**Kick-off: long quick-release plate for cameras and lens feet**

Photographers with long lenses need a plate that stays on the lens foot or camera and drops into a tripod head's clamp. They slide it along until the lens balances, then tighten the clamp. We plan 10,000 a year. The works cost should stay under 12 euros.

**It must fit**
- Arca-type clamps: 38 ±0.2 mm dovetail, 45 degree flanks. The lips of the jaws rise up to 4.5 mm above the clamp's floor and reach in up to 3.5 mm a side. The clamp's end faces are free below floor level.
- Equipment with ISO 1222 sockets, 1/4-20 or 3/8-16. A screw must reach 4 to 5 mm into the socket. Bases are at least 60 x 36 mm.
- Lens feet with two 1/4-20 sockets, 50 to 90 mm apart. On feet above 75 mm, one socket may lie up to 2 mm off the centre line.

**Use**
- At least 60 mm of balancing travel in a clamp 60 mm long. With the clamp left loose, the plate must not slide out at either end.
- Equipment of up to 8 kg, with the head tipped 90 degrees to the side. The centre of mass lies up to 80 mm above the plate and 25 mm fore or aft of the screw. The equipment must neither lift nor twist.
- Fitted in the field with bare fingers, at about 1 N m. Users carry a 4 mm hexagon key for final tightening; 1.5 N m must leave no lasting bend.
- Nothing may drop off the plate in a bag.
- Rain, salt spray, -20 to +40 °C. It must not scratch the equipment. The body is black, to match tripod heads.

**Limits**
- Length at most 170 mm.
- At most 11 mm between the clamp's floor and the equipment.
- Mass at most 130 g, complete.

Materials, processes and suppliers are open.

---

## What the loads come to

I take the tightening torque as 0.2 x screw force x thread diameter.

- A 1/4-20 screw at 1.5 N m pulls 1,500 / (0.2 x 6.35) = 1,180 N. I design for 1,200 N.
- A 3/8-16 screw at the same torque pulls 1,500 / (0.2 x 9.525) = 787 N, so it is the weaker clamp.
- Tipped sideways, 8 kg weighs about 80 N. It lifts one edge with 80 N x 80 mm = 6.4 N m and twists about the screw with 80 N x 25 mm = 2 N m.

## A screw that fingers can turn, under a flat clamp

The plate lies on the clamp's floor, so the screw heads must stay inside it, yet fingers must turn them. This conflict sets the layout.

| Question | Chosen | Alternative | Why the alternative loses |
|---|---|---|---|
| Finger drive | ring that folds into the underside | fixed knob | sunk, it can't be gripped; proud, it keeps the plate off the clamp |
| Keeping the screws | plain neck in a slot narrower than the thread | retaining clips | 30,000 more parts a year to buy and fit |
| Room for the heads | one long pocket | a recess for each slot | folded rings reach 9.5 mm from each screw, so the recesses would run together or leave walls under 3 mm |
| End stops | two bought screws | lips milled from the bar | a bar 5 mm thicker, milled away over most of its length |
| Body | wrought aluminium | steel | 34 cm³ x 7.9 = 269 g for the body alone |

## Height, from the clamp's floor up

The heads are 4 mm high in a pocket 5 mm deep. A web of 4.8 mm remains above them, which makes the plate 9.8 mm thick. Pads stand 0.7 mm above it, so the equipment sits at 10.5 mm.

The web carries the screw pull. Pad seats thin it to 4 mm near the pocket's sides. For a 4 mm web I estimate a peak of 216 MPa at 1,200 N, against a yield of 240 MPa for 6061-T6. That is about 10% in hand, too little when a short clamp is drawn up hard under a loaded slot. Bending stress goes with the inverse square of thickness, so a full 4.8 mm web peaks at about 216 x (4 / 4.8)² = 150 MPa, while a 3 mm web would reach at least 384 MPa. The 150 MPa leaves out the seats, and also the bars between neighbouring crosswise slots, which narrow to 2.15 mm at the tapped ends.

## Reaching every socket pattern

The 3/8-16 screw turns in the centre. Each 1/4-20 screw has a lengthwise slot, 5.1 mm wide, and its neck travels from 21.85 to 37.15 mm from the centre. The pair therefore spans 43.7 to 74.3 mm.

For wider feet, one screw moves to a short crosswise slot at 49 or 57.5 mm. With the other in the opposite long slot, the pair spans 70.9 to 94.6 mm. The crosswise slot also gives 2.35 mm either side of the centre line. One continuous slot out to 57.5 mm would give no sideways room and would lengthen the slot's straight free edges from 15 to 35.5 mm.

## How a screw stays and still slides

Each slot is tapped at one end. The user turns the screw up through the thread until only its neck stands in the web.

- The 4.8 mm neck slides in the 5.1 mm slot.
- The 6.35 mm thread overlaps the slot by 0.6 mm a side and can't drop through.
- The neck is 5.2 mm long in a 4.8 mm web, so the thread is clear before the head touches.

The centre screw does the same with a 7.7 mm neck in its tapped hole, without sliding.

## One ring for three heads

The ring is 1.6 mm spring wire. Its ends stand 3 mm deep in two eyes in the head. Lowered, it reaches 6.5 mm below the plate, enough for fingertips. Its bow is centred on the screw and reaches 9.5 mm, so it folds flat whichever way the screw comes tight. In the outermost slot, 9.6 mm is left to the pocket's end wall.

The centre head is 14 mm across, with two flats 12 mm apart at its eyes. The same ring then fits all three screws, which saves a second set of tools. The knees are overbent by 8 degrees in the free state, so the ends bind in their eyes and hold the ring folded.

## Dovetail and stops

The flanks rise at 45 degrees from 1 to 5 mm above the underside, and the groove is 4 mm deep. That clears the clamp's lips by 0.5 mm in both directions. Between pocket and groove root, 2.5 mm of metal remains.

The stop screws' heads stand 6 mm below the underside, with 134.5 mm between them. Lips 3.5 mm in at 45 degrees let a loose plate rise by up to 3.5 mm. With the heads' 0.5 mm rounded edge and 1 mm of catch, the stops must be at least 5 mm deep. Stops 2 mm deep would let go at a rise of 1.5 mm, and the equipment could fall. An M5 head is 5 mm high at most, so the stops are M6. With room for the heads and the ends, the plate comes to 156 mm.

## Grip without scratches

Ten oval rubber pads carry the equipment. Eight lie lengthwise, centred 12.5 mm from the centre line, and one lies across each end. A diamond tread, 0.35 mm deep, breaks up the surface.

- Lifting starts at about 787 N x 12.5 mm = 9.8 N m, against 6.4.
- With friction of 0.5, twisting starts at about 787 x 0.5 x 12.5 = 4.9 N m, against 2.

## Making 10,000 a year

| Piece, count | Material | Process | What it asks of the shape |
|---|---|---|---|
| Plate, 1 | aluminium 6061-T6, black anodised | sawn from extruded bar, milled from below and above, tumbled | one section along the length; rounded inside corners; both flanks cut in one setting for the ±0.2 mm |
| Pad, 10 | NBR rubber | compression moulded, 35 a shot | flat back on the parting; sloping groove sides |
| Camera screw, 2 | stainless 304 | cold headed, thread rolled, neck turned, eyes drilled, passivated | radiused head; chamfered tip |
| Centre screw, 1 | stainless 304 | as above, flats trimmed, polished | the same |
| Ring, 3 | stainless spring steel 301 | bent on a wire former, closed on its head | one wire size; spare depth in the eyes for closing |
| Stop screw, 2 | stainless, ISO 4762 M6 x 6 | bought | blind tapped hole |

A die-cast body would save milling, but its alloy takes the black dye unevenly.

## Assembly

1. Glue the pads into their seats, 0.8 mm deep.
2. Hook an open ring into each screw head and squeeze its crown shut.
3. Run each screw up through its tapped hole with the ring lowered, until it spins on its neck.
4. Drive in the stop screws from below.
5. Fold the rings, then try the plate in a gauge clamp and shake it.

## Check against the brief

| Target | Verdict |
|---|---|
| Clamp fit | met: 38 mm, 45 degrees, 0.5 mm clear of the lips |
| Screw reach 4 to 5 mm | met: 4.4 mm, and 4.7 mm with the pads squeezed by 0.3 mm |
| Sockets 50 to 90 mm apart, 2 mm off line | met: 43.7 to 94.6 mm; 2.35 mm |
| Travel of 60 mm in a 60 mm clamp | met: 134.5 - 60 = 74.5 mm |
| No sliding out of a loose clamp | met on paper: at the full rise of 3.5 mm, the stops still catch by 6 - 3.5 - 0.5 = 2 mm; to be tested in a loose clamp |
| 8 kg, tipped sideways | met on paper with the key while the pads are fresh. Lifting starts if the pull drops from 787 to 6,400 / 12.5 = 512 N, so the loss as the rubber settles has to be measured, and a rubber that settles less chosen if it is too great; pad friction to be tested wet |
| Fingers, then key to 1.5 N m | not shown yet: the web has about 37% in hand at full thickness, but perhaps only 10% at the pad seats. A short clamp drawn up hard under a loaded slot may still make the slot's edge yield locally, which is a lasting bend. The stress at the slots' edges, at the seats and between the crosswise slots, with that clamp load, has to be worked out before release, then tested. If it reaches yield, the web must be thicker, the seats shallower or the crosswise slots further apart |
| Nothing drops off | to be tested by shaking; threads and slots overlap. Only tightening holds the stop screws, so they still need a thread lock specified |
| Weather, no scratches, black | materials chosen for it; salt and cold to be tested |
| Length 170 mm, height 11 mm | met: 156 and 10.5 mm |
| Mass 130 g | met: about 125 g summed, 130 g specified |
| Under 12 euros | not costed: prices of the pieces and assembly time must be summed before tools are ordered; served by bar stock, headed screws, one pad, one ring and bought stops |

Weak spots that remain:

- An unused screw under the equipment must be taken out and kept elsewhere, or the equipment won't lie flat. It can then get lost. This is open: either the plate gets a place to park it, or the buyer must say whether a separate screw will do.
- The stops mean that the plate goes in from above, with the jaws wide open.
- The ring suits the fingers' 1 N m but would bend at about 2 N m, by estimate. The rest is for the key.
- Finger-tight, the 3/8-16 screw pulls only 525 N, and lifting starts at 6.6 N m. Heavy lenses need the key.
- The ring's drag depends on small tolerances, so the first ones need checking.

design.py (build123d, millimetres) builds the pieces and their assembly, and ends with product, the parts list, where each made piece names the folder of its shop programs. Its other words: bodies: what moves as one, the first standing still; joins: how the copies of a body hold; joints: a tree, each at 0 in the pose drawn; after: joints that move first; holds_by: the pair that keeps a setting, or hand, or load; lifted: off the floor for this move; stops: copies that meet at the end of a range; order: each copy with the way it comes from, and how far; show: about six seconds of the product at work; stands: false if it is held, hung or bolted down; mounted: what a wall, door or bench holds; set: formed after fitting; comes_out: pulls right out; carries: the load of its use; yearly: how many are made in a year; spec: the ratings, loads, sizes and flows of such a product.

FILE: design.py
from math import asin, atan2, degrees, hypot, radians

from build123d import *


# Plate: x across, y along, underside at z = 0
LENGTH, WIDTH, THICK = 156, 38, 9.8
CORNER_R, EDGE_BREAK = 5, 0.5
GROOVE_TOP, GROOVE_DEPTH = 5, 4  # Arca-type dovetail: 38 wide, flanks at 45 degrees
FOOT_CHAMFER = 0.8  # along the dovetail's lower edges
WEB = 4.8  # metal left over the pocket
POCKET_L, POCKET_W, POCKET_R = 134.5, 25, 6  # a ring folds flat at any angle in every slot
SLOT_W, SLOT_BREAK = 5.1, 0.3
SLOT_IN, SLOT_OUT = 22, 37  # tapped at the inner end
CROSS_YS, CROSS_X = (-57.5, -49, 49, 57.5), 2.2
SINK = 0.1  # countersinks, beyond the thread
SCREW_Y = 23  # where the camera screws stand in their slots
STOP_Y = 72.25
STOP_TAP_DEPTH, STOP_DRILL_DEPTH = 7.5, 8.1  # the tap's lead passes the screw's tip; flat bottom

# Threads: major diameter, pitch, tap drill
SMALL_D, SMALL_PITCH, SMALL_DRILL = 6.35, 25.4 / 20, 5.1  # 1/4-20 UNC, ISO 1222 camera socket
LARGE_D, LARGE_PITCH, LARGE_DRILL = 9.525, 25.4 / 16, 8  # 3/8-16 UNC, ISO 1222 camera socket
STOP_D, STOP_PITCH, STOP_DRILL = 6, 1, 5  # M6

# Pads
PAD_L, PAD_W, PAD_T = 20, 10, 1.5
SEAT_DEPTH, SEAT_PLAY = 0.8, 0.2
PAD_X, PAD_Y, PAD_PITCH, PADS_A_SIDE = 12.5, 62, 33.5, 4
END_PAD_X, END_PAD_Y = 7.5, 67
TREAD_PITCH, TREAD_W, TREAD_DEPTH, TREAD_ANGLE, TREAD_GROOVES = 1.5, 0.6, 0.35, 45, 12

# Captive screws: the head's bearing face at z = 0; the neck runs free in the web
THREAD_L, TIP_CHAMFER = 4.7, 1
SMALL_NECK, LARGE_NECK, END_PLAY = 4.8, 7.7, 0.4
SMALL_HEAD, LARGE_HEAD, HEAD_H, HEAD_R = 12, 14, 4, 0.5
EYE_SPAN = SMALL_HEAD  # across the eyes; the large head has two flats there, and takes the same ring
KEY, KEY_DEPTH = 4.05, 2.5  # ISO 4762 socket for a 4 mm hexagon key, which passes the ring at 60 degrees
EYE_D, EYE_MOUTH, EYE_DEPTH = 1.7, 2.4, 4.2  # room for the ends to go 1 deeper as the ring is closed

# D-ring of spring wire: its pivot is the x axis, and its bow is centred on the screw
WIRE_D, RING_END, RING_BEND_R = 1.6, 3, 2  # each end stands 3 deep in the head
KNEE_X = EYE_SPAN / 2 + 0.4  # the knees start clear of the head
RING_PRELOAD = 8  # degrees that each knee is overbent: the ends bind in their eyes and keep the ring folded
RING_LEG = KNEE_X - EYE_SPAN / 2 + RING_END
RING_R = RING_BEND_R + hypot(KNEE_X, RING_BEND_R)
BOW_ANGLE = degrees(atan2(KNEE_X, RING_BEND_R))  # from the crown to each knee

# Stop screw, ISO 4762 M6 x 6
STOP_L, STOP_HEAD_D, STOP_HEAD_H, STOP_KEY, STOP_KEY_DEPTH = 6, 10, 6, 5, 3

NECK_L = WEB + END_PLAY
POCKET_DEPTH = THICK - WEB
TAPPED_ENDS = [(0, -SLOT_IN), (0, SLOT_IN)] + [(CROSS_X, y) for y in CROSS_YS]
# x, y and angle of each pad; the pattern repeats after half a turn
PADS = [(s * PAD_X, s * (PAD_Y - i * PAD_PITCH), 90) for s in (1, -1) for i in range(PADS_A_SIDE)]
PADS += [(s * END_PAD_X, -s * END_PAD_Y, 0) for s in (1, -1)]


def make_plate():
    side, root = WIDTH / 2, WIDTH / 2 - GROOVE_DEPTH
    with BuildPart() as plate:
        with BuildSketch():
            RectangleRounded(WIDTH, LENGTH, CORNER_R)
        extrude(amount=THICK)
        chamfer(plate.edges().group_by(Axis.Z)[-1], EDGE_BREAK)
        chamfer(plate.edges().group_by(Axis.Z)[0], EDGE_BREAK)

        # Dovetail grooves
        with BuildSketch(Plane.XZ):
            Polygon((root, GROOVE_TOP), (side, GROOVE_TOP - GROOVE_DEPTH), (side, GROOVE_TOP), align=None)
            Polygon((side - FOOT_CHAMFER, 0), (side, 0), (side, FOOT_CHAMFER), align=None)
            mirror(about=Plane.YZ)
        extrude(amount=LENGTH / 2, both=True, mode=Mode.SUBTRACT)

        # Pocket for the screw heads
        with BuildSketch():
            RectangleRounded(POCKET_W, POCKET_L, POCKET_R)
        extrude(amount=POCKET_DEPTH, mode=Mode.SUBTRACT)

        # Screw slots
        top = Plane.XY.offset(THICK)
        with BuildSketch(top):
            with GridLocations(0, SLOT_IN + SLOT_OUT, 1, 2):
                SlotCenterToCenter(SLOT_OUT - SLOT_IN, SLOT_W, rotation=90)
            with Locations([(0, y) for y in CROSS_YS]):
                SlotCenterToCenter(2 * CROSS_X, SLOT_W)
        extrude(amount=-WEB, mode=Mode.SUBTRACT)
        slot_edges = plate.edges(Select.LAST).group_by(Axis.Z)
        chamfer(slot_edges[0] + slot_edges[-1], SLOT_BREAK)

        # Tapped slot ends and centre hole, countersunk on top and in the pocket, where the screws are started
        for height, turn in ((THICK, 0), (POCKET_DEPTH, 180)):
            with Locations([Location((x, y, height), (turn, 0, 0)) for x, y in TAPPED_ENDS]):
                CounterSinkHole(SMALL_D / 2, SMALL_D / 2 + SINK, WEB / 2, 90)
            with Locations(Location((0, 0, height), (turn, 0, 0))):
                CounterSinkHole(LARGE_D / 2, LARGE_D / 2 + SINK, WEB / 2, 90)

        # Seats of the pads
        with BuildSketch(top):
            with Locations([Location((x, y), angle) for x, y, angle in PADS]):
                SlotOverall(PAD_L + 2 * SEAT_PLAY, PAD_W + 2 * SEAT_PLAY)
        extrude(amount=-SEAT_DEPTH, mode=Mode.SUBTRACT)

        # Blind tapped holes of the stop screws
        with Locations([Location((0, y, 0), (180, 0, 0)) for y in (-STOP_Y, STOP_Y)]):
            CounterSinkHole(STOP_D / 2, STOP_D / 2 + SINK, STOP_TAP_DEPTH, 90)
            Hole(STOP_DRILL / 2, STOP_DRILL_DEPTH)
    return plate.part


def make_pad():
    with BuildPart() as pad:
        with BuildSketch():
            SlotOverall(PAD_L, PAD_W)
        extrude(amount=PAD_T)

        # Diamond tread: two crossing sets of V grooves
        for angle in (TREAD_ANGLE, -TREAD_ANGLE):
            with BuildSketch(Plane.XZ.rotated((0, 0, angle))):
                with Locations((0, PAD_T)), GridLocations(TREAD_PITCH, 0, TREAD_GROOVES, 1):
                    Polygon((-TREAD_W / 2, 0), (0, -TREAD_DEPTH), (TREAD_W / 2, 0), align=None)
            extrude(amount=PAD_L, both=True, mode=Mode.SUBTRACT)
    return pad.part


def make_screw(thread_d, neck_d, head_d):
    with BuildPart() as screw:
        Cylinder(head_d / 2, HEAD_H, align=(Align.CENTER, Align.CENTER, Align.MAX))
        fillet(screw.edges().filter_by(GeomType.CIRCLE), HEAD_R)
        if head_d > EYE_SPAN:
            Box(2 * head_d, EYE_SPAN, 2 * HEAD_H, mode=Mode.INTERSECT)

        # Neck and threaded tip
        with BuildSketch():
            Circle(neck_d / 2)
        extrude(amount=NECK_L)
        with BuildSketch(Plane.XY.offset(NECK_L)):
            Circle(thread_d / 2)
        extrude(amount=THREAD_L)
        chamfer(screw.edges().sort_by(Axis.Z)[-1], TIP_CHAMFER)

        # Key socket, and from each side an eye for the ring, which runs through into it
        with BuildSketch(Plane.XY.offset(-HEAD_H)):
            RegularPolygon(KEY / 2, 6, major_radius=False)
        extrude(amount=KEY_DEPTH, mode=Mode.SUBTRACT)
        with Locations([Location((0, s * EYE_SPAN / 2, -HEAD_H / 2), (-s * 90, 0, 0)) for s in (1, -1)]):
            CounterSinkHole(EYE_D / 2, EYE_MOUTH / 2, EYE_DEPTH, 90)
    return screw.part


def make_camera_screw():
    return make_screw(SMALL_D, SMALL_NECK, SMALL_HEAD)


def make_centre_screw():
    return make_screw(LARGE_D, LARGE_NECK, LARGE_HEAD)


def make_ring(opened=0):
    """Until the ring is closed on its screw, so many degrees of the bow are straight on each side of the crown."""
    with BuildPart() as ring:
        with BuildLine() as path:
            end = Line((KNEE_X - RING_LEG, 0), (KNEE_X, 0))
            knee = JernArc(end @ 1, end % 1, RING_BEND_R, BOW_ANGLE - 180)
            bow = JernArc(knee @ 1, knee % 1, RING_R, opened - BOW_ANGLE)
            if opened:
                bow = PolarLine(bow @ 1, RING_R * radians(opened), direction=bow % 1)
            mirror(about=Plane(bow @ 1, z_dir=bow % 1))
        with BuildSketch(Plane(end @ 0, z_dir=end % 0)):
            Circle(WIRE_D / 2)
        sweep(path=path.wire())
    return ring.part


def make_stop_screw():
    with BuildPart() as stop:
        Cylinder(STOP_HEAD_D / 2, STOP_HEAD_H, align=(Align.CENTER, Align.CENTER, Align.MIN))
        fillet(stop.edges().sort_by(Axis.Z)[-1], HEAD_R)
        Cylinder(STOP_D / 2, STOP_L, align=(Align.CENTER, Align.CENTER, Align.MAX))
        with BuildSketch(Plane.XY.offset(STOP_HEAD_H)):
            RegularPolygon(STOP_KEY / 2, 6, major_radius=False)
        extrude(amount=-STOP_KEY_DEPTH, mode=Mode.SUBTRACT)
    return stop.part


# Heights in the product, whose lowest faces are the stop screws' heads
PLATE_Z = STOP_HEAD_H
PAD_Z = PLATE_Z + THICK - SEAT_DEPTH
SCREW_Z = PLATE_Z + THICK - NECK_L
RING_Z = SCREW_Z - HEAD_H / 2

if __name__ == "__main__":
    pad, camera_screw, ring, stop_screw = make_pad(), make_camera_screw(), make_ring(), make_stop_screw()
    assembly = Compound(children=[
        Location((0, 0, PLATE_Z)) * make_plate(),  # Plate-1
        *[Location((x, y, PAD_Z), angle) * pad for x, y, angle in PADS],  # Pad
        *[Location((0, y, SCREW_Z), 90) * camera_screw for y in (-SCREW_Y, SCREW_Y)],  # Camera screw
        Location((0, 0, SCREW_Z), 90) * make_centre_screw(),  # Centre screw-1
        *[Location((0, y, RING_Z)) * ring for y in (-SCREW_Y, SCREW_Y, 0)],  # Ring
        *[Location((0, y, STOP_HEAD_H), (180, 0, 0)) * stop_screw for y in (-STOP_Y, STOP_Y)],  # Stop screw
    ])


def thread(male, d, pitch, x, y, z0, z1):
    return {"male": male, "d": d, "pitch": pitch, "from": [x, y, z0], "to": [x, y, z1]}


PAD_NAMES = [f"Pad-{i + 1}" for i in range(len(PADS))]
SCREWS = {"near": ("Camera screw-1", "Ring-1", -SCREW_Y), "far": ("Camera screw-2", "Ring-2", SCREW_Y),
          "centre": ("Centre screw-1", "Ring-3", 0)}
# The inner stop is the tapped end at its major diameter; the thread's crests stop the neck 0.6 sooner
TRAVEL = [SLOT_IN - (SMALL_D - SMALL_NECK) / 2 - SCREW_Y, SLOT_OUT + (SLOT_W - SMALL_NECK) / 2 - SCREW_Y]
CENTRE_TURNS = [360 * lift / LARGE_PITCH for lift in (-WEB - THREAD_L, END_PLAY)]  # from out of the plate to seated
RING_LIFT = degrees(asin((END_PLAY + (HEAD_H - WIRE_D) / 2) / RING_R))
RING_SWING = [-RING_LIFT, 180 + RING_LIFT]  # from the pocket's roof on one side to the roof on the other

product = {
    "name": "Camera quick-release plate, 156 mm",
    "yearly": 10000,
    "pieces": {
        "Plate": {"folder": "plate", "material": "aluminium 6061-T6", "finish": "black anodised",
                  "threads": [thread(False, SMALL_D, SMALL_PITCH, x, y, POCKET_DEPTH, THICK) for x, y in TAPPED_ENDS]
                  + [thread(False, LARGE_D, LARGE_PITCH, 0, 0, POCKET_DEPTH, THICK)]},
        "Pad": {"folder": "pad", "material": "rubber NBR", "finish": "black rubber"},
        "Camera screw": {"folder": "camera_screw", "material": "stainless steel 304", "finish": "stainless steel",
                         "threads": [thread(True, SMALL_D, SMALL_PITCH, 0, 0, NECK_L, NECK_L + THREAD_L)]},
        "Centre screw": {"folder": "centre_screw", "material": "stainless steel 304", "finish": "polished stainless steel",
                         "threads": [thread(True, LARGE_D, LARGE_PITCH, 0, 0, NECK_L, NECK_L + THREAD_L)]},
        "Ring": {"folder": "ring", "material": "stainless spring steel 301", "finish": "stainless steel", "set": True},
        "Stop screw": {"bought": "ISO4762 M6x6", "finish": "stainless steel"},
    },
    "bodies": {"plate": ["Plate-1"],
               **{f"{k} screw": [screw] for k, (screw, ring, y) in SCREWS.items()},
               **{f"{k} ring": [ring] for k, (screw, ring, y) in SCREWS.items()}},
    "joins": [[name, "Plate-1", "glue"] for name in PAD_NAMES],
    "joints": [
        # Tightened into the camera, a screw rises by its end play and clamps the web, which holds its place;
        # it also unscrews through the tapped end, and goes into a cross slot in the same way
        *[{"name": k, "type": "turn-slide", "on": "plate", "moves": f"{k} screw", "at": [0, s * SCREW_Y, SCREW_Z],
           "axis": [0, s, 0], "about": [0, 0, 1], "range": TRAVEL, "after": {f"{k} ring": 90}}
          for k, s in (("near", -1), ("far", 1))],
        # Above the plate's thread it spins without end on its neck, and the camera's thread draws it up
        {"name": "centre", "type": "screw", "on": "plate", "moves": "centre screw", "at": [0, 0, SCREW_Z],
         "axis": [0, 0, 1], "pitch": LARGE_PITCH, "range": CENTRE_TURNS, "comes_out": True, "after": {"centre ring": 90}},
        *[{"name": f"{k} ring", "type": "hinge", "on": f"{k} screw", "moves": f"{k} ring", "at": [0, y, RING_Z],
           "axis": [1, 0, 0], "range": RING_SWING, "holds_by": [ring, screw], "lifted": True}
          for k, (screw, ring, y) in SCREWS.items()],
    ],
    "stops": [{"joint": f"{k}.slide", "at": end, "between": [SCREWS[k][0], "Plate-1"]} for k in ("near", "far") for end in TRAVEL],
    "order": [
        {"put": ["Plate-1"]},
        {"put": PAD_NAMES, "from": [0, 0, 1], "travel": 10},
        # Each ring comes open and is hooked on, a tip in each eye; a die squeezes its crown shut over an anvil. Each screw
        # is turned through its tapped hole with the ring lowered, not pushed through with it folded
        *[step for k, (screw, ring, y) in SCREWS.items() for step in (
            {"group": k, "steps": [{"put": [screw]}, {"put": [ring], "path": [[RING_LEG, 0, 0], [0, -15, 0]]}]},
            {"put": [f"@{k}"], "path": ([[0, y * (SLOT_IN / SCREW_Y - 1), 0]] if y else []) + [[0, 0, -20]]})],
        {"put": ["Stop screw-1", "Stop screw-2"], "from": [0, 0, -1], "travel": 10},
    ],
    "show": [{"move": {"near ring": 90, "far ring": 90, "centre ring": 90}, "seconds": 1},
             {"move": {"near.slide": 14, "far.slide": 14}, "seconds": 1.5},
             {"move": {"near.turn": 360, "far.turn": 360, "centre": 90}, "seconds": 2},
             {"move": {"centre": 0}, "seconds": 0.5},
             {"move": {"near ring": 0, "far ring": 0, "centre ring": 0}, "seconds": 1}],
    "stands": False,
    "mounted": ["Plate-1"],  # gripped on its dovetail by the tripod head's clamp
    "carries": [{"on": PAD_NAMES, "newtons": 100}],
    "spec": {"size": [LENGTH, WIDTH, None], "grams": 130,
             "mates": [["Camera screw-1", "1/4-20"], ["Camera screw-2", "1/4-20"], ["Centre screw-1", "3/8-16"]],
             "loads": [{"on": screw, "newtons": 1200, "way": [0, 0, 1]} for screw, ring, y in SCREWS.values()]},
}
